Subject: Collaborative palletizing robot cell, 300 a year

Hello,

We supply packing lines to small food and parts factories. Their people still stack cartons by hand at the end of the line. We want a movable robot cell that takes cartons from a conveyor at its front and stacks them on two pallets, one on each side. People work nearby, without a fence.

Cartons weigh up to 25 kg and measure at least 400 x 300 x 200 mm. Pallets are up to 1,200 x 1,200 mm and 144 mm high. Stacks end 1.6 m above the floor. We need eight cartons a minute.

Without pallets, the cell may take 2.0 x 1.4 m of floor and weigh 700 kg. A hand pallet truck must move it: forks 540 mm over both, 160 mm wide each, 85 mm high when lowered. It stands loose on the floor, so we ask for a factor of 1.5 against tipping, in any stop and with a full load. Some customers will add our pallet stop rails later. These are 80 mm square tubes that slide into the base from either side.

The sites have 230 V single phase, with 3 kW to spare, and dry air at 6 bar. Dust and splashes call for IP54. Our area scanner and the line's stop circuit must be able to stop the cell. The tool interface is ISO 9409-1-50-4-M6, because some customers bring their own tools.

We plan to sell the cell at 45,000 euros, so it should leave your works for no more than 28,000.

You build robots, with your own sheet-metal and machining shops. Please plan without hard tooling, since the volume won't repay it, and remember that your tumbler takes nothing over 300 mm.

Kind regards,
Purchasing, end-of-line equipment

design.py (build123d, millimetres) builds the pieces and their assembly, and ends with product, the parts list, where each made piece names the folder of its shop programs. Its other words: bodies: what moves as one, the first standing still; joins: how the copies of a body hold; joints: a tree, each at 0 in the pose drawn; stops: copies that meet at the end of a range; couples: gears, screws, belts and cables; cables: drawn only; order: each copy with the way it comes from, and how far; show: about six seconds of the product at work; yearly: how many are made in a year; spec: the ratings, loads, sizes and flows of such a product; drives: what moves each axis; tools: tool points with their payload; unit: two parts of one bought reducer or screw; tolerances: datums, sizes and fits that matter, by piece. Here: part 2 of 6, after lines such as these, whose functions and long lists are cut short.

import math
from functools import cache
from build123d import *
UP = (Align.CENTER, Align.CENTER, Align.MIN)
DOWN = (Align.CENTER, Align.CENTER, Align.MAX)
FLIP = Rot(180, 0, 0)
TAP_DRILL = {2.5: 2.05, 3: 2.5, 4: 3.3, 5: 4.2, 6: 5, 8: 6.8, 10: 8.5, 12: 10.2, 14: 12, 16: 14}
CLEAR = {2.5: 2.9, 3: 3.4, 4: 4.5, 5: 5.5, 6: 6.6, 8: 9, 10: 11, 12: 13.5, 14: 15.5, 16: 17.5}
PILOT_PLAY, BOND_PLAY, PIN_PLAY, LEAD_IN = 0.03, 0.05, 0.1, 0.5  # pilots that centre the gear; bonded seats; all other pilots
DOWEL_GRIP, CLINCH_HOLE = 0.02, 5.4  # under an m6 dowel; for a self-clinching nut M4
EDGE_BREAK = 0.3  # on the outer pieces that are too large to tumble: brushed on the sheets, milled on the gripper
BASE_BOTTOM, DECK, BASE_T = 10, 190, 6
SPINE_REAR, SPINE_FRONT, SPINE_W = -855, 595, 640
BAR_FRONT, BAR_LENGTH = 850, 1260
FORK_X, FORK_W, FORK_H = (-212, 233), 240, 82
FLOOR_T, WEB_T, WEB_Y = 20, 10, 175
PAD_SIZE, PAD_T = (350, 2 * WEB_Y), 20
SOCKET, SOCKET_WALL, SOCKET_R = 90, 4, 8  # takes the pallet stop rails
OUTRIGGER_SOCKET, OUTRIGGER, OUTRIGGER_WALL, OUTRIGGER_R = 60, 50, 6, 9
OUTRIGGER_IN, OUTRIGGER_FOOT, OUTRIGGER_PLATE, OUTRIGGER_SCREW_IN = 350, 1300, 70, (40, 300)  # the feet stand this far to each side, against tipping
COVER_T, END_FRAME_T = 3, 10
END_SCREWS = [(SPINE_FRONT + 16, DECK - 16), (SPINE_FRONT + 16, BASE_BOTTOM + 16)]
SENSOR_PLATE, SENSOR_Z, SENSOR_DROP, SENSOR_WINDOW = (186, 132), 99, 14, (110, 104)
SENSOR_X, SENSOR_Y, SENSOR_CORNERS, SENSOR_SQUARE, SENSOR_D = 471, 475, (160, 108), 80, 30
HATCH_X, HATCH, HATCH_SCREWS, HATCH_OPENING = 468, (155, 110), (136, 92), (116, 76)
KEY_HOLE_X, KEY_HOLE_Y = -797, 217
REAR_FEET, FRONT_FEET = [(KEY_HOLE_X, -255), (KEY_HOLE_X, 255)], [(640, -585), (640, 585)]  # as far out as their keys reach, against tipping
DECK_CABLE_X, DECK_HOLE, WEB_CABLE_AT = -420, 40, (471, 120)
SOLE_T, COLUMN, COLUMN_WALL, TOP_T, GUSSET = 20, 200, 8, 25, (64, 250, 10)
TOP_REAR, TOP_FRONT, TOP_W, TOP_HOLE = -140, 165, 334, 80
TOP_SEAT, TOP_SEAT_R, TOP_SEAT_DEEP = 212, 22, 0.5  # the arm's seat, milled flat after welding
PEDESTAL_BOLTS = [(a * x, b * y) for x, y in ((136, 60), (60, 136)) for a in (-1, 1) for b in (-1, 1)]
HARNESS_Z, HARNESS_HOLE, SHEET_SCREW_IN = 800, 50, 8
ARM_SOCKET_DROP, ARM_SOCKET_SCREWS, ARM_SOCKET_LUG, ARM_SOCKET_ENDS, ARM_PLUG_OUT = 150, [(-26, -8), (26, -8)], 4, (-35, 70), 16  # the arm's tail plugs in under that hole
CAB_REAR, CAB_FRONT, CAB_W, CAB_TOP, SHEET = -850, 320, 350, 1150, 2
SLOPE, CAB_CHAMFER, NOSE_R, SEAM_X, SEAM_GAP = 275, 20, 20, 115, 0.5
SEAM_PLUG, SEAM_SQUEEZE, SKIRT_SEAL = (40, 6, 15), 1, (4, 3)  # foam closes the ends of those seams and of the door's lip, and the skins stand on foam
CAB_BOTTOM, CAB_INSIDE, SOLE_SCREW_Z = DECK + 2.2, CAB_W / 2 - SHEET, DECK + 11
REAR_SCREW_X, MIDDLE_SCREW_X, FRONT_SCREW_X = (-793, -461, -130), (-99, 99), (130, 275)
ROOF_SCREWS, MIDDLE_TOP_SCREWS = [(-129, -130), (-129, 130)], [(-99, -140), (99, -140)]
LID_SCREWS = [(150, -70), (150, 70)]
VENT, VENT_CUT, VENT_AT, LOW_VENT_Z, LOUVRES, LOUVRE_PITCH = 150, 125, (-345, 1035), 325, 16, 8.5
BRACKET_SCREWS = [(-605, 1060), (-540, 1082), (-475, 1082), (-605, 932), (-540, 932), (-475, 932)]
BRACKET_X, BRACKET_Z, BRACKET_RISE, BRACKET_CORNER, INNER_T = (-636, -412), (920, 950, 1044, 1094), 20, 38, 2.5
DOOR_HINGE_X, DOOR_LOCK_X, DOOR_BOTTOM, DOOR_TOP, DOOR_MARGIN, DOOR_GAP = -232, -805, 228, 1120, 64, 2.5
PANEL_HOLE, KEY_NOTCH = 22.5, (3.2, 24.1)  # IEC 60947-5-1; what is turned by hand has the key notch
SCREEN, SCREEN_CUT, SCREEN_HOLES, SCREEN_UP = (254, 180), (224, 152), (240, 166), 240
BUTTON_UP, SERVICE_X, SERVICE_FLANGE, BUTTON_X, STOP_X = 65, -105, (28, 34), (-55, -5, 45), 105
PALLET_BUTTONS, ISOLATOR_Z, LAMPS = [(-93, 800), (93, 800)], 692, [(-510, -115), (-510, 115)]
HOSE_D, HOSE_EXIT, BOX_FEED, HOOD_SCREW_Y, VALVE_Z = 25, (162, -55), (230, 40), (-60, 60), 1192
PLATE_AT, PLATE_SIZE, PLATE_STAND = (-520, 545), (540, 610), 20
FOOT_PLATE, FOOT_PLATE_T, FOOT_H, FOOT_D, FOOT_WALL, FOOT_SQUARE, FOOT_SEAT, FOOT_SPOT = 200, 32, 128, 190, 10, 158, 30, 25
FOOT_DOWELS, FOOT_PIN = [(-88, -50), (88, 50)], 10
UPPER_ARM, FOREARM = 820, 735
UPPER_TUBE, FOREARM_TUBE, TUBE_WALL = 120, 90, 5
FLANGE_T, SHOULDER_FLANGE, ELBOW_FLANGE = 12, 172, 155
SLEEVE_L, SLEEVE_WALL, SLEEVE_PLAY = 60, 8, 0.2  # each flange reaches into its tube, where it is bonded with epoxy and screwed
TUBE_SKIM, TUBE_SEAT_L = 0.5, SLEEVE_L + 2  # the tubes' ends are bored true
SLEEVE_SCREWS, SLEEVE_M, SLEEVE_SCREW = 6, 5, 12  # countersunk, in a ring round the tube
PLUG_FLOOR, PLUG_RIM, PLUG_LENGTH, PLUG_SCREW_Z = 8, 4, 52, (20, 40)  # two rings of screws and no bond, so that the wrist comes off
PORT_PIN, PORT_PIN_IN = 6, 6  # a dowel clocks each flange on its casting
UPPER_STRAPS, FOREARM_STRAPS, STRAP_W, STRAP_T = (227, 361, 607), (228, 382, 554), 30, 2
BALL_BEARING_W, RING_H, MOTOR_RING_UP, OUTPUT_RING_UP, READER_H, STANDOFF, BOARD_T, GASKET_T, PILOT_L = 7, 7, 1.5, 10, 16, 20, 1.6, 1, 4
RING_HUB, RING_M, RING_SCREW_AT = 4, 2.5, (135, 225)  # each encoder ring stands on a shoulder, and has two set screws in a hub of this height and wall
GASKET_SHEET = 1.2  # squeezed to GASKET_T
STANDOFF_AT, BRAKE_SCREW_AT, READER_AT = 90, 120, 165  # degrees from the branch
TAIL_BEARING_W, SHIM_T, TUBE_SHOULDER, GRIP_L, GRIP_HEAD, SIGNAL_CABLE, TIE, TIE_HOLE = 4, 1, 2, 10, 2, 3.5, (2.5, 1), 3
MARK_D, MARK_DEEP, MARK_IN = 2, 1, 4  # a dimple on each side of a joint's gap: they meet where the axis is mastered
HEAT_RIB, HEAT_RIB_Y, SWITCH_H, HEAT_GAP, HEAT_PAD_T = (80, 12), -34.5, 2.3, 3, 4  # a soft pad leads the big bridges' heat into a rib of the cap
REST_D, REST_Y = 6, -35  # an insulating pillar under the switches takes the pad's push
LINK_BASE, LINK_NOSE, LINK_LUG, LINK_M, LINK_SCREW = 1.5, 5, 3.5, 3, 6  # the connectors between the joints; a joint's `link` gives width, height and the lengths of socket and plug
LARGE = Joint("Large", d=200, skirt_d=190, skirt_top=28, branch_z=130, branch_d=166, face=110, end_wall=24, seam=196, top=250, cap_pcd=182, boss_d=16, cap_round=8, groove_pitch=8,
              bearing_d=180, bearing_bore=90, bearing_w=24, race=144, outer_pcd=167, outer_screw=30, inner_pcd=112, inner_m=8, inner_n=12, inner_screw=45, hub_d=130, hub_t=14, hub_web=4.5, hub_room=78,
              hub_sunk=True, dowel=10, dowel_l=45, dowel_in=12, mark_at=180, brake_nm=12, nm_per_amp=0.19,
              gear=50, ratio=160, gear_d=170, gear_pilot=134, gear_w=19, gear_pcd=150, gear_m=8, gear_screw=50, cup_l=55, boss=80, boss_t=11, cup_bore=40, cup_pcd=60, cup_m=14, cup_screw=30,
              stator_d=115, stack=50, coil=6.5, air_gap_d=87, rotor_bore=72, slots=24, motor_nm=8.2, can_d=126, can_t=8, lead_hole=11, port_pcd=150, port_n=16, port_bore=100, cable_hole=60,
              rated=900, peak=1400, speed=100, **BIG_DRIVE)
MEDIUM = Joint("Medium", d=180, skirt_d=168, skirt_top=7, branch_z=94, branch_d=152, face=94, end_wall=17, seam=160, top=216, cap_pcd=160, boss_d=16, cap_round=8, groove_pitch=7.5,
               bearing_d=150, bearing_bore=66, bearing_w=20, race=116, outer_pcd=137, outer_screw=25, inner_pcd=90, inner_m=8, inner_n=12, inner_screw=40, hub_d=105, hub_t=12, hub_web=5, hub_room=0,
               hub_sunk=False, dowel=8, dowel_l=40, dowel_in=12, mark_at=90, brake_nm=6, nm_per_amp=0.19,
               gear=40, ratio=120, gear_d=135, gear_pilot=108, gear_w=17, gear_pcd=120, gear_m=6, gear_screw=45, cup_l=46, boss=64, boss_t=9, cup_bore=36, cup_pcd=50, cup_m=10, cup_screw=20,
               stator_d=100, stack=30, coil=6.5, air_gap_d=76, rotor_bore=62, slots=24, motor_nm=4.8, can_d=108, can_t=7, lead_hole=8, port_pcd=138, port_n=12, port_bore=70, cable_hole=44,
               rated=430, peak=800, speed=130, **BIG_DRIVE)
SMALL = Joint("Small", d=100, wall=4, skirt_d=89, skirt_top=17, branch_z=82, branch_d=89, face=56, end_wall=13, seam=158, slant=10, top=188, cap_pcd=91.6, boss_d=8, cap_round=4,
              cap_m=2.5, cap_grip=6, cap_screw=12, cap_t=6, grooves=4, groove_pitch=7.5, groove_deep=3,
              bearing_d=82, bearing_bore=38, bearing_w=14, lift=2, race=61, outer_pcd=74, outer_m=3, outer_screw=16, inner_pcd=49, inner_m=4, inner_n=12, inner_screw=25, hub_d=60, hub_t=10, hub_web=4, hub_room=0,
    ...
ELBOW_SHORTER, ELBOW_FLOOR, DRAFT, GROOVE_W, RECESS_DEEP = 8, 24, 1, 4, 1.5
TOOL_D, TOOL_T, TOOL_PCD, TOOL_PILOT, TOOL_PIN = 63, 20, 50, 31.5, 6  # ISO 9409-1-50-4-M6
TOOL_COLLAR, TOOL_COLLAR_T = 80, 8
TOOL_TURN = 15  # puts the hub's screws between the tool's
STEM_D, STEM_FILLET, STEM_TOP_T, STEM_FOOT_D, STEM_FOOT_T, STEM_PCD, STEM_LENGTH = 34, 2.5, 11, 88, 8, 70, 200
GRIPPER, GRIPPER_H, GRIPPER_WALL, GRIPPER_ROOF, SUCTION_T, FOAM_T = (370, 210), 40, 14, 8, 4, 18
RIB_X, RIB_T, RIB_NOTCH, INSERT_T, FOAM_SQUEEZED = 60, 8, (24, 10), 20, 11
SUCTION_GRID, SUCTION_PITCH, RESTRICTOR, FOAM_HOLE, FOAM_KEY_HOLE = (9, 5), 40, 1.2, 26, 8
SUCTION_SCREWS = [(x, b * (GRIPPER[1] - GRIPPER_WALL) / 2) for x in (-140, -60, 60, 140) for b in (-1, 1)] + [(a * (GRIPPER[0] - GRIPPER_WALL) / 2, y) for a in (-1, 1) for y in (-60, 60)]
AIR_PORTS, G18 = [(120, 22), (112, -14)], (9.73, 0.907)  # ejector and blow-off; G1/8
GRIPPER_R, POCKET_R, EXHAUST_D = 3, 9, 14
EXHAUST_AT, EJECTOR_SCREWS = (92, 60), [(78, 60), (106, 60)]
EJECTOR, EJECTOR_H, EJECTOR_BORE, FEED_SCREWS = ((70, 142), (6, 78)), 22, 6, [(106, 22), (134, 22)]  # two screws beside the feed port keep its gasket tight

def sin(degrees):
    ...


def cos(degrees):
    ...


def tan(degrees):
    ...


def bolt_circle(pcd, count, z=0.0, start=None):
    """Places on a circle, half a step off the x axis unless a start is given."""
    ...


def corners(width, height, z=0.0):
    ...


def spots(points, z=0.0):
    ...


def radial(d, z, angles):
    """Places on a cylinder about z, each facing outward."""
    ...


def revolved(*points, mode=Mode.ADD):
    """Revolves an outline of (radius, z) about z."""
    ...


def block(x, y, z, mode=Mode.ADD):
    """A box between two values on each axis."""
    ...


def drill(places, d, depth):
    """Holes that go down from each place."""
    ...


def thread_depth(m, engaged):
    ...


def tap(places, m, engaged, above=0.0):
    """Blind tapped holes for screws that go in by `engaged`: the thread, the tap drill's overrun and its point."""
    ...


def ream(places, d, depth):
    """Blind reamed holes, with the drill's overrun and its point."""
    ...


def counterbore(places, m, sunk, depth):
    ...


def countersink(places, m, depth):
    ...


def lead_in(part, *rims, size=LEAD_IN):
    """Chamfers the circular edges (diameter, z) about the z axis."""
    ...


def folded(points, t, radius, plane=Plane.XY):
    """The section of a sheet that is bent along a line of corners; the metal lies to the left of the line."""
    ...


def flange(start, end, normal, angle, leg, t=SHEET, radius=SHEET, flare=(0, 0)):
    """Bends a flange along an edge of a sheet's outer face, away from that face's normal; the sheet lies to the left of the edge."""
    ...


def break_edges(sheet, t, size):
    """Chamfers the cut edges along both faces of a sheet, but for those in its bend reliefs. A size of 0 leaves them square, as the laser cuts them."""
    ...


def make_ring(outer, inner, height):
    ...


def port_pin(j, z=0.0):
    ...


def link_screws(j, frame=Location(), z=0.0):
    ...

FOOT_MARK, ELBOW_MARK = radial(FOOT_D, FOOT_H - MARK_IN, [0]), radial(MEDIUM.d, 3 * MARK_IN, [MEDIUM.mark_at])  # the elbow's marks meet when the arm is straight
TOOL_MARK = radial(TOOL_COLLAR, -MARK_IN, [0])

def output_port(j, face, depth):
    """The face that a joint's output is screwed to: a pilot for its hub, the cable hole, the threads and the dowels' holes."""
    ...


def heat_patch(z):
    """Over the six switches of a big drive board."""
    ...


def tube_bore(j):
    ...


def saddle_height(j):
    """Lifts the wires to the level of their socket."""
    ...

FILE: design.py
@cache
def make_wave_generator(j):
    r, top, low, web = 1.225 * j.gear - 0.3, j.cup_top - 0.5, j.seat + 1, j.shaft_z - j.wave_web
    with BuildPart() as plug:
        revolved((j.shaft_bore / 2, web), (0.66 * r, web), (0.7 * r, low - 1), (0.78 * r, low - 1), (0.78 * r, low), (r, low), (r, top), (0.93 * r, top), (0.93 * r, top - 2), (0.82 * r, top - 2), (0.82 * r, top),
                 (j.journal / 2 + 0.015, top), (j.journal / 2 + 0.015, j.shaft_z), (j.shaft_bore / 2, j.shaft_z))
        drill(bolt_circle(j.wave_pcd, 4, j.shaft_z), CLEAR[j.wave_m], j.wave_web)
    return plug.part


@cache
def make_stator_stack(j):
    with BuildPart() as stack:
        add(make_ring(j.stator_d, j.air_gap_d, j.stack))
        with PolarLocations(j.air_gap_d / 2, j.slots):
            Box(2.4, 1.2, j.stack, align=UP, mode=Mode.SUBTRACT)  # slot mouths
    return stack.part


@cache
def make_end_winding(j):
    outer, inner = j.stator_d / 2 - 2.5, j.air_gap_d / 2 + 1.3
    with BuildPart() as coils:
        revolved((inner, 0), (outer, 0), (outer, 0.7 * j.coil), (outer - 0.3 * j.coil, j.coil), (inner + 0.3 * j.coil, j.coil), (inner, 0.7 * j.coil))
        with Locations(*bolt_circle(outer + inner, j.slots, j.coil / 3, 7.5)):
            Box(outer - inner + 2, 1, j.coil, align=UP, mode=Mode.SUBTRACT)  # between the coils
    return coils.part


@cache
def make_rotor(j):
    with BuildPart() as rotor:
        add(make_ring(j.air_gap_d - 1.2, j.rotor_bore, j.stack + 4))
        with PolarLocations(j.air_gap_d / 2 - 0.6, j.slots - 4):
            Box(4, 0.5, j.stack + 4, align=UP, mode=Mode.SUBTRACT)  # between the magnets
    return rotor.part


def ball_track(bore, od):
    """A thin bearing's pitch diameter, and the gap between its rings."""
    return (od + bore) / 2, min(2, (od - bore) / 5)


@cache
def make_ball_outer(bore, od, width):
    middle, gap = ball_track(bore, od)
    with BuildPart() as ring:
        add(make_ring(od, middle + gap, width))
        drill([Pos(0, 0, width - gap + 0.03)], middle + 1.75 * gap + 0.06, width - 2 * gap + 0.06)  # the raceway
    return ring.part


@cache
def make_ball_inner(bore, od, width, play=0):
    """With the balls, drawn as the band that they sweep"""
    middle, gap = ball_track(bore, od)
    with BuildPart() as ring:
        add(make_ring(middle - gap, bore + play, width))
        with Locations((0, 0, gap)):
            add(make_ring(middle + 1.75 * gap, middle - gap, width - 2 * gap))
    return ring.part


@cache
def make_shaft_seal(shaft, bore, height):
    """As sold: its rubber coat is larger than the bore, and its lip smaller than the shaft."""
    r, outer, t = shaft / 2, bore / 2 + 0.15, min(1.2, (bore - shaft) / 8)
    with BuildPart() as seal:
        revolved((outer, 0), (outer, height), (r + t - 0.2, height), (r - 0.2, 1.5), (r - 0.2, 0.8), (r + t + 0.3, 0.8), (r + t + 0.8, height - t), (outer - t, height - t), (outer - t, 0))
    return seal.part


def wire_place(j, k):
    """Where a wire lies in the guide tube; k is -1 for plus, 1 for minus and 0 for the signal cable."""
    pitch = j.wire + 1.2
    return (-0.29 * pitch, k * pitch / 2) if k else (0.58 * pitch, 0)


@cache
def make_cable_grip(j):
    """A split rubber plug in the mouth of a wrist's hub: the wires turn with the output here, and twist along the whole tube."""
    r = 1.04 * tube_bore(j) / 2  # as sold; the tube squeezes it onto the wires
    with BuildPart() as grip:
        revolved((0, -GRIP_HEAD), (r + 2, -GRIP_HEAD), (r + 2, 0), (r, 0), (r, GRIP_L - 1), (r - 1, GRIP_L), (0, GRIP_L))
        for k in (-1, 0, 1):
            drill([Pos(*wire_place(j, k), GRIP_L)], j.wire if k else SIGNAL_CABLE, GRIP_L + GRIP_HEAD)
    return grip.part


def nested(j):
    """How far the signal cable, lying in the groove between plus and minus, stands off their middle."""
    return math.sqrt((j.wire + SIGNAL_CABLE) ** 2 - j.wire ** 2) / 2


@cache
def make_cable_tie(j):
    """Through two holes of the drive board and round the three wires, ahead of their plugs."""
    (width, t), half, high = TIE, j.tie_at[1], saddle_height(j) + (j.wire + SIGNAL_CABLE) / 2 + nested(j)
    with BuildPart() as tie:
        with BuildSketch(Plane.YZ) as loop:
            with Locations((0, -t)):
                Rectangle(2 * half + t, high + BOARD_T + 2 * t, align=(Align.CENTER, Align.MIN))
            Rectangle(2 * half - t, high + BOARD_T, align=(Align.CENTER, Align.MIN), mode=Mode.SUBTRACT)
            fillet([v for v in loop.vertices() if v.Y > high and abs(v.X) < half], 2)
            fillet([v for v in loop.vertices() if v.Y > high and abs(v.X) > half], 2 + t)
        extrude(amount=width / 2, both=True)
        block((-2.2, 2.2), (half, half + 3.5), (BOARD_T + 1, BOARD_T + 5))  # its head
    return tie.part


@cache
def make_heat_pad():
    with BuildPart() as pad:
        extrude(heat_patch(0), amount=HEAT_PAD_T)
    return pad.part


@cache
def make_o_ring(j):
    with BuildPart() as ring:
        Torus((j.gear_pilot + j.cord) / 2, j.cord / 2)
    return ring.part


def reader_screws(j, z):
    return [Rot(0, 0, READER_AT) * Pos(j.ring_d / 2 + 6, y, z) for y in (-7, 7)]


def brake_threads(j):
    """For the board's pillars and the encoder's reader."""
    return bolt_circle(j.brake_pcd, 3, j.brake_h, STANDOFF_AT) + reader_screws(j, j.brake_h) + ([] if j is SMALL else [Pos(0, REST_Y, j.brake_h)])


@cache
def make_brake(j):
    with BuildPart() as brake:
        add(make_ring(j.brake_d, j.brake_seat + 2, j.brake_h))
        drill([Pos(0, 0, 5.7)], j.brake_pcd - 7, 3.4)  # between friction plate and armature
        with Locations((0, 0, 8.5)):
            add(make_ring(j.brake_d + 2, j.brake_d - 2, 0.5), mode=Mode.SUBTRACT)  # the armature's air gap
        drill(bolt_circle(j.brake_pcd, 3, j.brake_h, BRAKE_SCREW_AT), CLEAR[j.brake_m], j.brake_h)
        with Locations(Rot(0, 0, j.phase_at) * Pos(j.lead_r - j.lead_hole / 2, 0, 0)):
            Box(j.brake_d, j.lead_hole + 1, j.brake_h, align=(Align.MIN, Align.CENTER, Align.MIN), mode=Mode.SUBTRACT)  # for the motor's leads
        drill(brake_threads(j), 3, 7)
    return brake.part


@cache
def make_brake_disc(j):
    with BuildPart() as disc:
        with BuildSketch():
            Circle(j.brake_pcd / 2 - 4.5)
            with BuildSketch(mode=Mode.SUBTRACT):
                Circle(j.brake_seat / 2)
                Rectangle(j.brake_d, j.brake_flats, mode=Mode.INTERSECT)
        extrude(amount=3)
    return disc.part


def ring_screws(d, z=0.0):
    """The set screws of an encoder ring that stands at z on the diameter d."""
    return radial(d + 2 * RING_HUB, z + RING_H - RING_HUB / 2, RING_SCREW_AT)


@cache
def make_encoder_ring(j, bore):
    rim, hub = RING_H - RING_HUB, bore / 2 + RING_HUB
    with BuildPart() as ring:
        revolved((bore / 2, 0), (j.ring_d / 2, 0), (j.ring_d / 2, rim), (hub, rim), (hub, RING_H), (bore / 2, RING_H))
        drill(ring_screws(bore), RING_M, RING_HUB + 1)
    return ring.part


@cache
def make_encoder_reader(j):
    with BuildPart() as reader:
        with Locations(Rot(0, 0, READER_AT) * Pos(j.ring_d / 2 + 4, 0, 0)):
            Box(13, 22, READER_H, align=UP)
        Cylinder(j.ring_d / 2 + 0.5, READER_H, align=UP, mode=Mode.SUBTRACT)
        drill(reader_screws(j, READER_H), CLEAR[3], READER_H)
    return reader.part


@cache
def make_standoff():
    with BuildPart() as post:
        with BuildSketch():
            RegularPolygon(5.5 / 2, 6, major_radius=False)
        extrude(amount=STANDOFF)
        Cylinder(1.5, 6, align=DOWN)
        drill([Pos(0, 0, STANDOFF)], 3, 7)
    return post.part


@cache
def make_board_rest():
    with BuildPart() as post:
        with BuildSketch():
            RegularPolygon(REST_D / 2, 6)
        extrude(amount=STANDOFF)
        Cylinder(1.5, 6, align=DOWN)
    return post.part


def link_nose(j, play=0.0):
    """The section of a plug's nose, keyed by one cut corner. The plug goes in along -x, and the socket's mouth lies on x = 0."""
    width, height, _, _ = j.link
    with BuildSketch(Plane.YZ) as nose:
        with Locations((0, LINK_BASE + height / 2)):
            Rectangle(width - 2 + play, height - 2 + play)
        chamfer(nose.vertices().sort_by_distance((width, 2 * height))[0], 1.5)
    return nose.sketch


@cache
def make_link_socket(j):
    width, height, length, _ = j.link
    with BuildPart() as socket:
        block((-length, 0), (-width / 2, width / 2), (0, LINK_BASE + height))
        with BuildSketch():
            with Locations((LINK_LUG / 2, 0)):
                SlotCenterToCenter(width + 2 * LINK_LUG, 2 * LINK_LUG, rotation=90)
        extrude(amount=LINK_BASE)
        extrude(link_nose(j, PIN_PLAY), amount=-LINK_NOSE - 0.5, mode=Mode.SUBTRACT)
        drill(link_screws(j, z=LINK_BASE), CLEAR[LINK_M], LINK_BASE)
    return socket.part


@cache
def make_link_plug(j):
    width, height, _, length = j.link
    with BuildPart() as plug:
        block((0, length), (-width / 2, width / 2), (LINK_BASE + PIN_PLAY, LINK_BASE + height))
        extrude(link_nose(j), amount=-LINK_NOSE)
    return plug.part


FOREARM_LINK = Pos(0, 0, 2) * Rot(0, -90, 0) * Pos(0, 0, -LINK_BASE - SMALL.link[1] / 2)  # the mouth of the forearm's socket


@cache
def make_forearm_socket():
    """The same socket in a rubber grommet, for the bore of the forearm's plug."""
    with BuildPart() as socket:
        add(make_grommet(0, PLUG_BORE, PLUG_FLOOR + PILOT_L))
        extrude(FOREARM_LINK * link_nose(SMALL, PIN_PLAY), amount=LINK_NOSE + 0.5, dir=(0, 0, -1), mode=Mode.SUBTRACT)
    return socket.part


# ======== Foot, arm tubes and tool
@cache
def foot_skin(stock=0):
    """Plate and barrel with their draft"""
    with BuildPart() as skin:
        with BuildSketch(Plane.XY.offset(-stock)):
            RectangleRounded(FOOT_PLATE, FOOT_PLATE, 10)
        extrude(amount=FOOT_PLATE_T + stock, taper=DRAFT)
        with Locations((0, 0, FOOT_PLATE_T)):
            Cone(FOOT_D / 2 + (FOOT_H - FOOT_PLATE_T) * tan(DRAFT), FOOT_D / 2 - stock * tan(DRAFT), FOOT_H - FOOT_PLATE_T + stock, align=UP)
        fillet([e for e in skin.edges().filter_by(GeomType.CIRCLE) if e.radius > FOOT_D / 2 and abs(e.arc_center.Z - FOOT_PLATE_T) < 0.01], 2.5)
    return skin.part


@cache
def make_foot():
    j = LARGE
    with BuildPart() as foot:
        add(foot_skin())
        add(foot_room(), mode=Mode.SUBTRACT)
        drill(corners(FOOT_SQUARE, FOOT_SQUARE, FOOT_PLATE_T), FOOT_SPOT, FOOT_PLATE_T - FOOT_SEAT)
        output_port(j, Pos(0, 0, FOOT_H), j.end_wall)
        drill(corners(FOOT_SQUARE, FOOT_SQUARE, FOOT_PLATE_T), CLEAR[12], FOOT_PLATE_T)
        ream([at * FLIP for at in spots(FOOT_DOWELS)], FOOT_PIN + PIN_PLAY, 14)
        drill(FOOT_MARK, MARK_D, MARK_DEEP)
    return foot.part


@cache
def foot_room():
    roof = FOOT_H - LARGE.end_wall
    with BuildPart() as room:
        revolved((0, -20), (FOOT_D / 2 - FOOT_WALL + 2, -20), (FOOT_D / 2 - FOOT_WALL - 2, roof), (0, roof))
        fillet(room.edges().filter_by(GeomType.CIRCLE).sort_by(Axis.Z)[-1], 8)
    return room.part


def tube_seat(tube):
    return tube - 2 * (TUBE_WALL - TUBE_SKIM)


def sleeve_d(tube):
    return tube_seat(tube) - SLEEVE_PLAY


def sleeve_screws(d, *heights):
    """Rings of screws through a tube into the sleeve inside it; each ring stands half a step on from the last."""
    step = 360 / SLEEVE_SCREWS
    return [at for row, z in enumerate(heights, 1) for at in radial(d, z, [step * (k + row / 2) for k in range(SLEEVE_SCREWS)])]


@cache
def make_tube_flange(j, outer, tube):
    """Its sleeve is bonded into an arm tube, in a jig that takes both ends of the link by pilot and dowel hole."""
    pilot, sleeve, end = j.port_bore - PIN_PLAY, sleeve_d(tube), FLANGE_T + SLEEVE_L
    with BuildPart() as ring:
        revolved((pilot / 2 - 4, -PILOT_L), (pilot / 2, -PILOT_L), (pilot / 2, 0), (outer / 2, 0), (outer / 2, FLANGE_T), (sleeve / 2, FLANGE_T), (sleeve / 2, end),
                 (sleeve / 2 - SLEEVE_WALL, end), (sleeve / 2 - SLEEVE_WALL, FLANGE_T), (pilot / 2 - 4, FLANGE_T))
        lead_in(ring, (pilot, -PILOT_L), (sleeve, end))
        lead_in(ring, (outer, FLANGE_T), size=1.5)
        counterbore(bolt_circle(j.port_pcd, j.port_n, FLANGE_T), j.port_m, j.port_m + 0.5, FLANGE_T)
        ream([port_pin(j) * FLIP], PORT_PIN + PILOT_PLAY, PORT_PIN_IN + 1)
        drill(sleeve_screws(sleeve, SLEEVE_SCREW_Z), SLEEVE_M, SLEEVE_WALL + 1)
    return ring.part


UPPER_SPAN, FOREARM_SPAN = UPPER_ARM - LARGE.face - MEDIUM.face, FOREARM - MEDIUM.face - SMALL.face
UPPER_TUBE_L, FOREARM_TUBE_L = UPPER_SPAN - 2 * FLANGE_T, FOREARM_SPAN - FLANGE_T - PLUG_RIM
SLEEVE_SCREW_Z, PLUG_D, PLUG_BORE = FLANGE_T + SLEEVE_L / 2, tube_seat(FOREARM_TUBE) - PIN_PLAY, SMALL.port_bore - 6


def tube_screws(tube, span, *far_heights):
    """Where the screws stand on an arm tube, from the face of its first flange."""
    return sleeve_screws(tube, SLEEVE_SCREW_Z) + [Pos(0, 0, span) * FLIP * at for at in sleeve_screws(tube, *far_heights)]


UPPER_TUBE_SCREWS, FOREARM_TUBE_SCREWS = tube_screws(UPPER_TUBE, UPPER_SPAN, SLEEVE_SCREW_Z), tube_screws(FOREARM_TUBE, FOREARM_SPAN, *PLUG_SCREW_Z)


def arm_tube(d, length, screws):
    with BuildPart() as tube:
        add(make_ring(d, d - 2 * TUBE_WALL, length))
        drill([Location(FLIP), Pos(0, 0, length)], tube_seat(d), TUBE_SEAT_L)
        lead_in(tube, (tube_seat(d), 0), (tube_seat(d), length))
        countersink([Pos(0, 0, -FLANGE_T) * at for at in screws], SLEEVE_M, TUBE_WALL + 1)
    return tube.part


@cache
def make_upper_tube():
    return arm_tube(UPPER_TUBE, UPPER_TUBE_L, UPPER_TUBE_SCREWS)


@cache
def make_forearm_tube():
    return arm_tube(FOREARM_TUBE, FOREARM_TUBE_L, FOREARM_TUBE_SCREWS)


@cache
def make_forearm_plug():
    j, outer = SMALL, PLUG_D
    pilot = j.port_bore - PIN_PLAY
    with BuildPart() as plug:
        revolved((PLUG_BORE / 2, -PILOT_L), (pilot / 2, -PILOT_L), (pilot / 2, 0), (FOREARM_TUBE / 2, 0), (FOREARM_TUBE / 2, PLUG_RIM), (outer / 2, PLUG_RIM), (outer / 2, PLUG_LENGTH),
                 (outer / 2 - SLEEVE_WALL, PLUG_LENGTH), (outer / 2 - SLEEVE_WALL, PLUG_FLOOR), (PLUG_BORE / 2, PLUG_FLOOR))
        lead_in(plug, (pilot, -PILOT_L), (outer, PLUG_LENGTH))
        drill(bolt_circle(j.port_pcd, j.port_n, PLUG_FLOOR), CLEAR[j.port_m], PLUG_FLOOR)
        drill([port_pin(j, PLUG_FLOOR)], PORT_PIN + PILOT_PLAY, PLUG_FLOOR)
        drill(sleeve_screws(outer, *PLUG_SCREW_Z), SLEEVE_M, SLEEVE_WALL + 1)
    return plug.part


@cache
def make_strap(tube):
    """Round the tube and the hose that lies on it, toward +y."""
    hose = (tube + HOSE_D) / 2 + 0.5

    def loop(out):
        a, b = tube / 2 + out, HOSE_D / 2 + 0.5 + out
        lean = math.degrees(math.asin((a - b) / hose))
        with BuildSketch() as outline:
            Circle(a)
            with Locations((0, hose)):
                Circle(b)
            Polygon((a * cos(lean), a * sin(lean)), (b * cos(lean), hose + b * sin(lean)), (-b * cos(lean), hose + b * sin(lean)), (-a * cos(lean), a * sin(lean)), align=None)
        return outline.sketch

    with BuildPart() as strap:
        extrude(loop(STRAP_T), amount=STRAP_W / 2, both=True)
        extrude(loop(0), amount=STRAP_W / 2, both=True, mode=Mode.SUBTRACT)
    return strap.part


@cache
def make_tool_flange():
    with BuildPart() as disc:
        Cylinder(TOOL_D / 2, TOOL_T, align=DOWN)
        Cylinder(TOOL_COLLAR / 2, TOOL_COLLAR_T, align=DOWN)
        output_port(SMALL, Rot(0, 0, TOOL_TURN), TOOL_T)
        drill([Pos(0, 0, -TOOL_T) * FLIP], TOOL_PILOT, 6)
        lead_in(disc, (TOOL_D, -TOOL_T), (TOOL_PILOT, -TOOL_T), (TOOL_COLLAR, -TOOL_COLLAR_T))
        drill(TOOL_MARK, MARK_D, MARK_DEEP)
        tap([at * FLIP for at in bolt_circle(TOOL_PCD, 4, -TOOL_T)], 6, 9)
        ream([Pos(TOOL_PCD / 2, 0, -TOOL_T) * FLIP], TOOL_PIN - DOWEL_GRIP, 6)
    return disc.part


@cache
def make_stem():
    """Turned from one bar. No tool passes its foot to sink the upper screws, so these have low round heads"""
    pilot, under, over = TOOL_PILOT - PIN_PLAY, -STEM_TOP_T, STEM_FOOT_T - STEM_LENGTH
    with BuildPart() as stem:
        revolved((0, PILOT_L), (pilot / 2, PILOT_L), (pilot / 2, 0), (TOOL_D / 2, 0), (TOOL_D / 2, under), (STEM_D / 2, under), (STEM_D / 2, over), (STEM_FOOT_D / 2, over),
                 (STEM_FOOT_D / 2, -STEM_LENGTH), (0, -STEM_LENGTH))
        fillet([e for e in stem.edges().filter_by(GeomType.CIRCLE) if abs(2 * e.radius - STEM_D) < 0.01], STEM_FILLET)
        lead_in(stem, (pilot, PILOT_L), (TOOL_D, 0), (TOOL_D, under), (STEM_FOOT_D, over), (STEM_FOOT_D, -STEM_LENGTH))
        drill(bolt_circle(TOOL_PCD, 4), CLEAR[6], STEM_TOP_T)
        drill([Pos(TOOL_PCD / 2, 0, 0)], TOOL_PIN + PIN_PLAY, STEM_TOP_T)
        drill(bolt_circle(STEM_PCD, 4, over, 0), CLEAR[6], STEM_FOOT_T)
        drill(bolt_circle(TOOL_PCD, 4, over), CLEAR[6], STEM_FOOT_T)  # for the key that reaches the upper screws
    return stem.part


def gripper_pockets():
    """Middle and length of the three vacuum chambers."""
    end = GRIPPER[0] / 2 - GRIPPER_WALL - RIB_X - RIB_T / 2
    return [(-RIB_X - (RIB_T + end) / 2, end), (0, 2 * RIB_X - RIB_T), (RIB_X + (RIB_T + end) / 2, end)]


def gripper_outline():
    with BuildSketch() as outline:
        RectangleRounded(*GRIPPER, GRIPPER_R)
    return outline.sketch


@cache
def make_gripper_body():
    with BuildPart() as body:
        extrude(gripper_outline(), amount=GRIPPER_H)
        chamfer(body.edges().filter_by(Plane.XY), EDGE_BREAK)
        with BuildSketch():
            for x, length in gripper_pockets():
                with Locations((x, 0)):
                    RectangleRounded(length, GRIPPER[1] - 2 * GRIPPER_WALL, POCKET_R)
        extrude(amount=GRIPPER_H - GRIPPER_ROOF, mode=Mode.SUBTRACT)
        with Locations((-RIB_X, 0), (RIB_X, 0)):
            Box(RIB_T, *RIB_NOTCH, align=UP, mode=Mode.SUBTRACT)
        tap([at * FLIP for at in spots(SUCTION_SCREWS)], 4, 7)
        drill(bolt_circle(STEM_PCD, 4, GRIPPER_H, 0), 6, GRIPPER_ROOF)
        drill(spots(AIR_PORTS, GRIPPER_H), G18[0], GRIPPER_ROOF)
        drill(spots([EXHAUST_AT], GRIPPER_H), EXHAUST_D, GRIPPER_ROOF)
        drill(spots(EJECTOR_SCREWS + FEED_SCREWS, GRIPPER_H), CLEAR[4], GRIPPER_ROOF)
    return body.part

@cache
def make_gripper_gasket():
    with BuildPart() as gasket:
        with BuildSketch():
            add(gripper_outline())
            RectangleRounded(GRIPPER[0] - 2 * GRIPPER_WALL, GRIPPER[1] - 2 * GRIPPER_WALL, POCKET_R, mode=Mode.SUBTRACT)
        extrude(amount=GASKET_SHEET)
        drill(spots(SUCTION_SCREWS, GASKET_SHEET), CLEAR[4], GASKET_SHEET)
    return gasket.part


@cache
def make_suction_plate():
    with BuildPart() as plate:
        extrude(gripper_outline(), amount=SUCTION_T)
        with GridLocations(SUCTION_PITCH, SUCTION_PITCH, *SUCTION_GRID):
            Hole(RESTRICTOR / 2)  # restrictors: open holes leak little
        countersink([at * FLIP for at in spots(SUCTION_SCREWS)], 4, SUCTION_T)
    return plate.part


@cache
def make_foam_pad():
    with BuildPart() as pad:
        extrude(gripper_outline(), amount=FOAM_T)
        with GridLocations(SUCTION_PITCH, SUCTION_PITCH, *SUCTION_GRID):
            Hole(FOAM_HOLE / 2)
        drill(spots(SUCTION_SCREWS, FOAM_T), FOAM_KEY_HOLE, FOAM_T)  # the plate comes off with its foam on
    return pad.part


@cache
def make_chamber_insert():
    """Closed-cell foam that takes up air, so that the vacuum builds quickly."""
    with BuildPart() as insert:
        with BuildSketch():
            RectangleRounded(2 * RIB_X - RIB_T - 2, GRIPPER[1] - 2 * GRIPPER_WALL - 2, 10)
            with Locations(*bolt_circle(STEM_PCD, 4, 0, 0)):
                Circle(8, mode=Mode.SUBTRACT)
        extrude(amount=INSERT_T)
    return insert.part


@cache
def make_ejector():
    """Feed and exhaust lie in its upper face; it draws from the chamber through a check valve in its foot."""
    feed, exhaust, middle = Vector(AIR_PORTS[0]), Vector(EXHAUST_AT), -EJECTOR_H / 2
    with BuildPart() as ejector:
        block(*EJECTOR, (-EJECTOR_H, 0))
        drill([Pos(feed)], EJECTOR_BORE, 14)
        drill([Pos(exhaust)], EXHAUST_D, 18)  # the diffuser
        with Locations(Plane(feed + (0, 0, middle), z_dir=exhaust - feed)):
            Cylinder(1.5, (exhaust - feed).length, align=UP, mode=Mode.SUBTRACT)  # the nozzle
        drill([Pos((feed + exhaust) / 2 + (0, 0, middle))], 12, EJECTOR_H / 2)  # the suction port
        drill(spots(EJECTOR_SCREWS + FEED_SCREWS), 4, 12)
    return ejector.part


@cache
def make_ejector_gasket():
    """Seals feed, exhaust and screws against the chamber"""
    with BuildPart() as gasket:
        block(*EJECTOR, (0, GASKET_SHEET))
        drill(spots(AIR_PORTS[:1], GASKET_SHEET), EJECTOR_BORE + 1, GASKET_SHEET)
        drill(spots([EXHAUST_AT], GASKET_SHEET), EXHAUST_D + 1, GASKET_SHEET)
        drill(spots(EJECTOR_SCREWS + FEED_SCREWS, GASKET_SHEET), CLEAR[4], GASKET_SHEET)
    return gasket.part


@cache
def make_silencer():
    with BuildPart() as silencer:
        block((42, 114), (EXHAUST_AT[1] - 18, EXHAUST_AT[1] + 18), (0, 18))
        drill([Pos(*EXHAUST_AT) * FLIP], EXHAUST_D, 13)
        block((EXHAUST_AT[0] - 6, EXHAUST_AT[0] + 6), (EXHAUST_AT[1], EXHAUST_AT[1] + 18), (5, 13), Mode.SUBTRACT)
        counterbore(spots(EJECTOR_SCREWS, 18), 4, 5, 18)
    return silencer.part


@cache
def make_push_in_fitting():
    with BuildPart() as fitting:
        with BuildSketch():
            RegularPolygon(7, 6, major_radius=False)
        extrude(amount=6)
        Cylinder(6.8, 20, align=UP)
        Cylinder(G18[0] / 2, 6, align=DOWN)
        Hole(3)
        drill([Pos(0, 0, 20)], 8.2, 16)
    return fitting.part


# ======== Base: drawn in its place
def wall(origin, outward):
    """An upright face: z out of it, y up."""
    return Location(Plane(origin, x_dir=Vector(0, 0, 1).cross(Vector(outward)), z_dir=outward))


DECK_UNDER, FLOOR_TOP, SPINE_INSIDE, BAR_END = DECK - BASE_T, BASE_BOTTOM + FLOOR_T, SPINE_W / 2 - BASE_T, BAR_LENGTH / 2 - COVER_T
TONGUE_X, TONGUE_Y = SPINE_FRONT + 3 * BASE_T, SPINE_W / 2 - 2 * BASE_T  # the spine's deck reaches into the crossbar's
SOCKET_AT = (BAR_FRONT - BASE_T - SOCKET / 2, DECK_UNDER - SOCKET / 2)
OUTRIGGER_SOCKET_AT = (BAR_FRONT - BASE_T - OUTRIGGER_SOCKET / 2, FLOOR_TOP + OUTRIGGER_SOCKET / 2)
OUTRIGGER_X, OUTRIGGER_OUT = BAR_FRONT - BASE_T - SOCKET_WALL - OUTRIGGER / 2, OUTRIGGER_FOOT - BAR_END + OUTRIGGER_PLATE / 2  # the screws draw each tube against the front of its socket
OUTRIGGER_FEET = [(OUTRIGGER_X, side * OUTRIGGER_FOOT) for side in (-1, 1)]
OUTRIGGERS = [wall((OUTRIGGER_X, side * BAR_END, OUTRIGGER_SOCKET_AT[1]), (0, side, 0)) for side in (-1, 1)]
OUTRIGGER_SOCKETS = [Location(Plane((OUTRIGGER_SOCKET_AT[0], side * BAR_END, OUTRIGGER_SOCKET_AT[1]), x_dir=(1, 0, 0), z_dir=(0, side, 0))) for side in (-1, 1)]
OUTRIGGER_SCREWS = [wall((BAR_FRONT, side * (BAR_END - inward), OUTRIGGER_SOCKET_AT[1]), (1, 0, 0)) for side in (-1, 1) for inward in OUTRIGGER_SCREW_IN]
SPINE_SENSORS = [wall((SENSOR_X, side * SPINE_W / 2, SENSOR_Z), (0, side, 0)) for side in (-1, 1)]
BAR_SENSORS = [wall((SPINE_FRONT, side * SENSOR_Y, SENSOR_Z), (-1, 0, 0)) for side in (-1, 1)]
SENSORS = SPINE_SENSORS + BAR_SENSORS
FLOORS = {"rear": (SPINE_REAR + BASE_T, FORK_X[0] - FORK_W / 2 - BASE_T), "middle": (FORK_X[0] + FORK_W / 2 + BASE_T, FORK_X[1] - FORK_W / 2 - BASE_T), "front": (FORK_X[1] + FORK_W / 2 + BASE_T, SPINE_FRONT)}


def window(places, width, height, radius, depth):
    """Cut-outs with round corners that go down from each place."""
    with BuildSketch(*[Plane(at) for at in places]) as outline:
        RectangleRounded(width, height, radius)
    for face in outline.sketch.faces():
        extrude(face, amount=depth, dir=-Plane(min(places, key=lambda at: (at.position - face.center()).length)).z_dir, mode=Mode.SUBTRACT)


def sensor_windows(places):
    window([at * Pos(0, -SENSOR_DROP) for at in places], *SENSOR_WINDOW, 6, BASE_T)
    drill([at * corner for at in places for corner in corners(*SENSOR_CORNERS)], 6, BASE_T)


@cache
def make_spine(edge_break=EDGE_BREAK):
    y = SPINE_W / 2
    with BuildPart() as spine:
        extrude(folded([(y, BASE_BOTTOM), (y, DECK), (-y, DECK), (-y, BASE_BOTTOM)], BASE_T, BASE_T, Plane.YZ.offset(SPINE_REAR)), amount=SPINE_FRONT - SPINE_REAR, dir=(1, 0, 0))
        block((SPINE_FRONT, TONGUE_X), (-TONGUE_Y + 2, TONGUE_Y - 2), (DECK_UNDER, DECK))
        for x in FORK_X:
            block((x - FORK_W / 2, x + FORK_W / 2), (-y, y), (BASE_BOTTOM, BASE_BOTTOM + FORK_H), Mode.SUBTRACT)
        break_edges(spine, BASE_T, edge_break)
        sensor_windows(SPINE_SENSORS)
        window([Pos(HATCH_X, 0, DECK)], *HATCH_OPENING, 8, BASE_T)
        drill([Pos(HATCH_X, 0, DECK) * corner for corner in corners(*HATCH_SCREWS)], 5, BASE_T)
        drill(spots(PEDESTAL_BOLTS, DECK), 20, BASE_T)
        drill([Pos(DECK_CABLE_X, 0, DECK)], DECK_HOLE, BASE_T)
        drill([Pos(KEY_HOLE_X, side * KEY_HOLE_Y, DECK) for side in (-1, 1)], 12, BASE_T)  # a ball-ended key leans through each to set a rear foot
    return spine.part


@cache
def make_crossbar(edge_break=EDGE_BREAK):
    with BuildPart() as bar:
        extrude(folded([(BAR_FRONT, BASE_BOTTOM), (BAR_FRONT, DECK), (SPINE_FRONT, DECK), (SPINE_FRONT, BASE_BOTTOM)], BASE_T, BASE_T, Plane.XZ), amount=BAR_END, both=True)
        block((SPINE_FRONT, TONGUE_X), (-TONGUE_Y + 2, TONGUE_Y - 2), (BASE_BOTTOM, DECK), Mode.SUBTRACT)
        break_edges(bar, BASE_T, edge_break)
        sensor_windows(BAR_SENSORS)
        drill(OUTRIGGER_SCREWS, CLEAR[6], BASE_T)
    return bar.part


@cache
def make_fork_channel():
    x = FORK_W / 2
    with BuildPart() as channel:
        extrude(folded([(-x, 0), (-x, FORK_H), (x, FORK_H), (x, 0)], BASE_T, BASE_T, Plane.XZ), amount=SPINE_INSIDE, both=True)
    return channel.part


@cache
def make_rear_plate():
    with BuildPart() as plate:
        with BuildSketch() as outline:
            Rectangle(2 * SPINE_INSIDE, DECK_UNDER - BASE_BOTTOM, align=(Align.CENTER, Align.MIN))
            fillet(outline.vertices().group_by(Axis.Y)[-1], BASE_T + 0.5)
        extrude(amount=-BASE_T)
    return plate.part


@cache
def make_floor(which):
    with BuildPart() as floor:
        if which == "crossbar":
            block((SPINE_FRONT + BASE_T, BAR_FRONT - BASE_T), (END_FRAME_T - BAR_END, BAR_END - END_FRAME_T), (0, FLOOR_T))
        else:
            block(FLOORS[which], (-SPINE_INSIDE, SPINE_INSIDE), (0, FLOOR_T))
        if feet := {"rear": REAR_FEET, "crossbar": FRONT_FEET}.get(which):
            drill(spots(feet, FLOOR_T), 16, FLOOR_T)
    return floor.part


@cache
def make_web():
    """Stands on the floors, bridges the fork channels and carries the deck beside the pedestal."""
    rear, front, over = SPINE_REAR + BASE_T, SOCKET_AT[0] - SOCKET / 2, BASE_BOTTOM + FORK_H + BASE_T
    with BuildPart() as web:
        with BuildSketch():
            Polygon((rear, FLOOR_TOP), (front, FLOOR_TOP), (front, DECK_UNDER), (rear, DECK_UNDER), align=None)
            with Locations(*[(x, over) for x in FORK_X]):
                Rectangle(FORK_W + 2 * BASE_T + 1, over, align=(Align.CENTER, Align.MAX), mode=Mode.SUBTRACT)
            with Locations(WEB_CABLE_AT, (-480, 107), (-680, 107)):
                SlotOverall(130, 70, mode=Mode.SUBTRACT)
        extrude(amount=WEB_T)
    return web.part


@cache
def make_pedestal_pad():
    with BuildPart() as pad:
        Box(*PAD_SIZE, PAD_T, align=DOWN)
        drill(spots(PEDESTAL_BOLTS), 16, PAD_T)
    return pad.part


@cache
def make_rail_socket():
    with BuildPart() as tube:
        with BuildSketch():
            RectangleRounded(SOCKET, SOCKET, SOCKET_R)
            RectangleRounded(SOCKET - 2 * SOCKET_WALL, SOCKET - 2 * SOCKET_WALL, SOCKET_R - SOCKET_WALL, mode=Mode.SUBTRACT)
        extrude(amount=BAR_END, both=True)
    return tube.part


@cache
def make_outrigger_socket():
    """Lies on the crossbar's floor, under the rail socket, whose bore stays free. z runs out of the crossbar's end, x to the front."""
    bore = OUTRIGGER_SOCKET - 2 * SOCKET_WALL
    with BuildPart() as tube:
        with BuildSketch():
            RectangleRounded(OUTRIGGER_SOCKET, OUTRIGGER_SOCKET, SOCKET_R)
            RectangleRounded(bore, bore, SOCKET_R - SOCKET_WALL, mode=Mode.SUBTRACT)
        extrude(amount=-OUTRIGGER_IN - 10)
        drill([at for inward in OUTRIGGER_SCREW_IN for at in radial(OUTRIGGER_SOCKET, -inward, [0])], CLEAR[6], SOCKET_WALL + 1)
    return tube.part


@cache
def make_outrigger_tube():
    """z runs outward from the crossbar's end, y is up. Both flanks are tapped, so that it serves either side."""
    bore, foot = OUTRIGGER - 2 * OUTRIGGER_WALL, OUTRIGGER_FOOT - BAR_END
    with BuildPart() as tube:
        with BuildSketch(Plane.XY.offset(-OUTRIGGER_IN)):
            RectangleRounded(OUTRIGGER, OUTRIGGER, OUTRIGGER_R)
            RectangleRounded(bore, bore, OUTRIGGER_R - OUTRIGGER_WALL, mode=Mode.SUBTRACT)
        extrude(amount=OUTRIGGER_IN + OUTRIGGER_OUT)
        drill([at for inward in OUTRIGGER_SCREW_IN for at in radial(OUTRIGGER, -inward, [0])], 6, OUTRIGGER)
        drill(radial(OUTRIGGER, foot, [90]), 12, OUTRIGGER / 2)  # for the key that sets the foot
        drill(radial(OUTRIGGER, foot, [-90]), 18, OUTRIGGER / 2)
    return tube.part


@cache
def make_outrigger_end():
    with BuildPart() as end:
        with BuildSketch():
            RectangleRounded(OUTRIGGER, OUTRIGGER, OUTRIGGER_R)
        extrude(amount=BASE_T)
    return end.part


@cache
def make_outrigger_plate():
    with BuildPart() as plate:
        Box(OUTRIGGER_PLATE, OUTRIGGER_PLATE, FLOOR_T, align=DOWN)
        drill([Location()], 16, FLOOR_T)
    return plate.part


def bar_end(inset, notch):
    """The crossbar's end, less the corner that the rail socket takes."""
    rear, front, top = SPINE_FRONT + inset, BAR_FRONT - inset, DECK - inset
    x, z = SOCKET_AT[0] - notch / 2, SOCKET_AT[1] - notch / 2
    with BuildSketch() as outline:
        Polygon((rear, BASE_BOTTOM), (front, BASE_BOTTOM), (front, z), (x, z), (x, top), (rear, top), align=None)
        fillet(outline.vertices().sort_by_distance((rear, top))[0], 2 * BASE_T - inset + 0.5)
    return outline.sketch


@cache
def make_end_frame():
    with BuildPart() as frame:
        extrude(bar_end(BASE_T, SOCKET), amount=END_FRAME_T)
        window([Pos(682, 102, END_FRAME_T)], 100, 110, 15, END_FRAME_T)  # reaches the levelling foot
        block((OUTRIGGER_SOCKET_AT[0] - OUTRIGGER_SOCKET / 2, BAR_FRONT), (FLOOR_TOP, DECK), (0, END_FRAME_T), Mode.SUBTRACT)  # the outriggers' socket
        drill(spots(END_SCREWS, END_FRAME_T), 5, END_FRAME_T)
    return frame.part


@cache
def make_end_cover():
    with BuildPart() as cover:
        extrude(bar_end(0, SOCKET + 8), amount=COVER_T)
        drill(spots(END_SCREWS, COVER_T), CLEAR[5], COVER_T)
        opening = OUTRIGGER_SOCKET - 2 * SOCKET_WALL + 1
        window([Pos(*OUTRIGGER_SOCKET_AT, COVER_T)], opening, opening, SOCKET_R - SOCKET_WALL, COVER_T)
    return cover.part


@cache
def make_sensor_plate():
    with BuildPart() as plate:
        with BuildSketch():
            RectangleRounded(*SENSOR_PLATE, 8)
        extrude(amount=COVER_T)
        eye = Pos(0, -SENSOR_DROP, COVER_T)
        drill([eye], SENSOR_D + 2, COVER_T)
        drill([eye * corner for corner in corners(SENSOR_SQUARE, SENSOR_SQUARE)], CLEAR[5], COVER_T)
        drill(corners(*SENSOR_CORNERS, COVER_T), CLEAR[6] + 0.4, COVER_T)
    return plate.part


@cache
def make_hatch():
    with BuildPart() as hatch:
        with BuildSketch():
            RectangleRounded(*HATCH, 6)
        extrude(amount=COVER_T)
        drill(corners(*HATCH_SCREWS, COVER_T), CLEAR[5] + 0.5, COVER_T)
    return hatch.part


@cache
def make_pallet_sensor():
    with BuildPart() as sensor:
        Box(SENSOR_SQUARE + 14, SENSOR_SQUARE + 14, 8, align=DOWN)
        with Locations((0, 0, 2)):
            Cylinder(SENSOR_D / 2, 55, align=DOWN)
        drill(corners(SENSOR_SQUARE, SENSOR_SQUARE), 5, 8)
    return sensor.part


@cache
def make_levelling_foot():
    with BuildPart() as foot:
        revolved((0, 0), (40, 0), (40, 4), (14, 8), (8, 8), (8, 70), (0, 70))
        with BuildSketch(Plane.XY.offset(70)):
            RegularPolygon(4, 6, major_radius=False)
        extrude(amount=-8, mode=Mode.SUBTRACT)
    return foot.part


@cache
def make_socket_plug():
    with BuildPart() as plug:
        with BuildSketch():
            RectangleRounded(SOCKET + 6, SOCKET + 6, 4)
        extrude(amount=COVER_T)
        with BuildSketch():
            RectangleRounded(SOCKET - 2 * SOCKET_WALL + 0.04, SOCKET - 2 * SOCKET_WALL + 0.04, SOCKET_R - SOCKET_WALL)
            Rectangle(SOCKET - 14, SOCKET - 14, mode=Mode.SUBTRACT)
        extrude(amount=-22)
    return plug.part


# ======== Pedestal and cabinet: drawn in their place
SOLE_TOP, PEDESTAL_TOP, KNEE = DECK + SOLE_T, CAB_TOP - SHEET, CAB_TOP - SLOPE
SIDES = {side: wall((0, side * CAB_W / 2, 0), (0, side, 0)) for side in (-1, 1)}  # -1: the vent's side; 1: the door's
HARNESS_AT = wall((-COLUMN / 2, 0, HARNESS_Z - SOLE_TOP), (-1, 0, 0))  # on the column
ARM_SOCKET_AT = HARNESS_AT * Pos(0, -ARM_SOCKET_DROP)
END = wall((CAB_REAR, 0, 0), (-1, 0, 0))
NOSE = wall((CAB_FRONT, 0, 0), (1, 0, 0))
DESK = Location(Plane((CAB_REAR, 0, KNEE), x_dir=(0, -1, 0), z_dir=(-1, 0, 1)))
PLATE = wall((PLATE_AT[0], PLATE_STAND + INNER_T - CAB_INSIDE, PLATE_AT[1]), (0, 1, 0))
CONSOLE_Y = CAB_W / 2 - CAB_CHAMFER - 1.5
BUTTONS = [DESK * Pos(x, BUTTON_UP) for x in BUTTON_X] + [END * Pos(x, z) for x, z in PALLET_BUTTONS]
SERVICE, STOP, ISOLATOR, SCREEN_AT = DESK * Pos(SERVICE_X, BUTTON_UP), DESK * Pos(STOP_X, BUTTON_UP), END * Pos(0, ISOLATOR_Z), DESK * Pos(0, SCREEN_UP)
PANEL_HOLES = [*BUTTONS, STOP, ISOLATOR, SERVICE, *spots(LAMPS, CAB_TOP)]
VENTS = [SIDES[-1] * Pos(*VENT_AT), END * Pos(0, LOW_VENT_Z)]


def on_side(side, points, inward=0.0):
    """Places on a side of the cabinet, from (x, z)."""
    return [SIDES[side] * Pos(-side * x, z, -inward) for x, z in points]


def sole_screws(side, xs, inward=0.0):
    return on_side(side, [(x, SOLE_SCREW_Z) for x in xs], inward)


def cabinet_plan(at_ends, at_sides):
    """The cabinet's outline on the deck, drawn in by so much."""
    rear, front, y = CAB_REAR + at_ends, CAB_FRONT - at_ends, CAB_W / 2 - at_sides
    with BuildSketch() as outline:
        Polygon((rear, -y), (front, -y), (front, y), (rear, y), align=None)
        chamfer(outline.vertices().group_by(Axis.X)[0], CAB_CHAMFER)
        fillet(outline.vertices().group_by(Axis.X)[-1], NOSE_R)
    return outline.sketch


@cache
def make_skirt_seal():
    """Stuck to the deck round the sole; the skins' lower edges squeeze it by a quarter"""
    width, t = SKIRT_SEAL
    with BuildPart() as seal:
        with BuildSketch(Plane.XY.offset(DECK)):
            add(cabinet_plan(SHEET + 1, SHEET))
            offset(amount=width)
            add(cabinet_plan(SHEET + 1, SHEET), mode=Mode.SUBTRACT)
        extrude(amount=t)
    return seal.part


@cache
def make_sole():
    """Carries the column; the cabinet's covers are screwed to its edges."""
    with BuildPart() as sole:
        with BuildSketch(Plane.XY.offset(DECK)):
            add(cabinet_plan(SHEET + 1, SHEET))
            with Locations((-510, 0)):
                RectangleRounded(600, 270, 30, mode=Mode.SUBTRACT)
            Circle(TOP_HOLE, mode=Mode.SUBTRACT)
        extrude(amount=SOLE_T)
        drill(spots(PEDESTAL_BOLTS, SOLE_TOP), CLEAR[16] + 0.5, SOLE_T)
        for side in SIDES:
            tap(sole_screws(side, REAR_SCREW_X + MIDDLE_SCREW_X + FRONT_SCREW_X, SHEET), 5, SHEET_SCREW_IN)
    return sole.part


@cache
def make_column():
    with BuildPart() as column:
        with BuildSketch():
            RectangleRounded(COLUMN, COLUMN, 2 * COLUMN_WALL)
            RectangleRounded(COLUMN - 2 * COLUMN_WALL, COLUMN - 2 * COLUMN_WALL, COLUMN_WALL, mode=Mode.SUBTRACT)
        extrude(amount=PEDESTAL_TOP - TOP_T - SOLE_TOP)
        drill([HARNESS_AT], HARNESS_HOLE, COLUMN_WALL)
        drill([ARM_SOCKET_AT * at for at in spots(ARM_SOCKET_SCREWS)], 5, COLUMN_WALL)
    return column.part


@cache
def make_gusset():
    run, rise, t = GUSSET
    with BuildPart() as gusset:
        with BuildSketch():
            Polygon((10, 0), (run, 0), (run, 15), (15, rise), (0, rise), (0, 10), align=None)
        extrude(amount=t)
    return gusset.part


def top_screws():
    return ROOF_SCREWS + LID_SCREWS + [(side * x, side * y) for x, y in MIDDLE_TOP_SCREWS for side in (1, -1)]


@cache
def make_pedestal_top():
    with BuildPart() as top:
        block((TOP_REAR, TOP_FRONT), (-TOP_W / 2, TOP_W / 2), (-TOP_T, 0))
        window([Location()], TOP_SEAT, TOP_SEAT, TOP_SEAT_R, TOP_SEAT_DEEP)
        drill([Location()], TOP_HOLE, TOP_T)
        drill(corners(FOOT_SQUARE, FOOT_SQUARE), 12, TOP_T)
        drill(spots(FOOT_DOWELS), FOOT_PIN - DOWEL_GRIP, TOP_T)
        drill(spots(top_screws()), TAP_DRILL[5], TOP_T)
        drill(spots(top_screws()), 5, thread_depth(5, SHEET_SCREW_IN))
    return top.part


def door_outline(out=0.0):
    """As (x, z); the upper corner follows the slope."""
    lock, hinge, bottom, top = DOOR_LOCK_X - out, DOOR_HINGE_X + out, DOOR_BOTTOM - out, DOOR_TOP + out
    slope = KNEE - CAB_REAR - DOOR_MARGIN + out * math.sqrt(2)
    return [(lock, bottom), (hinge, bottom), (hinge, top), (top - slope, top), (lock, lock + slope)]


@cache
def make_cabinet_side(side, edge_break=EDGE_BREAK):
    """Flat, with the chamfers along the operator's end and the slope bent on."""
    y, normal = side * CAB_W / 2, (0, side, 0)
    back = 2 * SHEET * tan(22.5)  # from a chamfer's sharp edge to where its bend starts
    x, slope = CAB_REAR + CAB_CHAMFER + back, KNEE - CAB_REAR - (CAB_CHAMFER + back) * math.sqrt(2)
    foot, knee, crown = Vector(x, y, CAB_BOTTOM), Vector(x, y, x + slope), Vector(PEDESTAL_TOP - slope, y, PEDESTAL_TOP)
    up, along, leg = Vector(0, 0, 1), Vector(1, 0, 1).normalized(), CAB_CHAMFER * math.sqrt(2) - back
    with BuildPart() as panel:
        with BuildSketch(Plane.XZ.offset(-y)):
            Polygon(*[(p.X, p.Z) for p in (crown, knee, foot)], (-SEAM_X - SEAM_GAP, CAB_BOTTOM), (-SEAM_X - SEAM_GAP, PEDESTAL_TOP), align=None)
            if side > 0:
                Polygon(*door_outline(DOOR_GAP), align=None, mode=Mode.SUBTRACT)
        extrude(amount=SHEET, dir=(0, -side, 0))
        for ends, flare in (((foot, knee - up), (0, 7)), ((knee + along, crown - 4 * along), (7, -19))):
            flange(*ends[::side], normal, 45, leg, flare=flare[::side])
        break_edges(panel, SHEET, edge_break)
        drill(sole_screws(side, REAR_SCREW_X), CLEAR[5] + 0.5, SHEET)
        if side < 0:
            window(VENTS[:1], VENT_CUT, VENT_CUT, 1, SHEET)
            drill(on_side(side, BRACKET_SCREWS), CLEAR[4], SHEET)
    return panel.part


def panel_key(play, mode=Mode.ADD):
    """The notch at the top of a panel hole, or the lug that lies in it."""
    width, over = KEY_NOTCH
    Box(width - play, over - PANEL_HOLE / 2 - play, SHEET - play, align=(Align.CENTER, Align.MIN, Align.MAX), mode=mode)
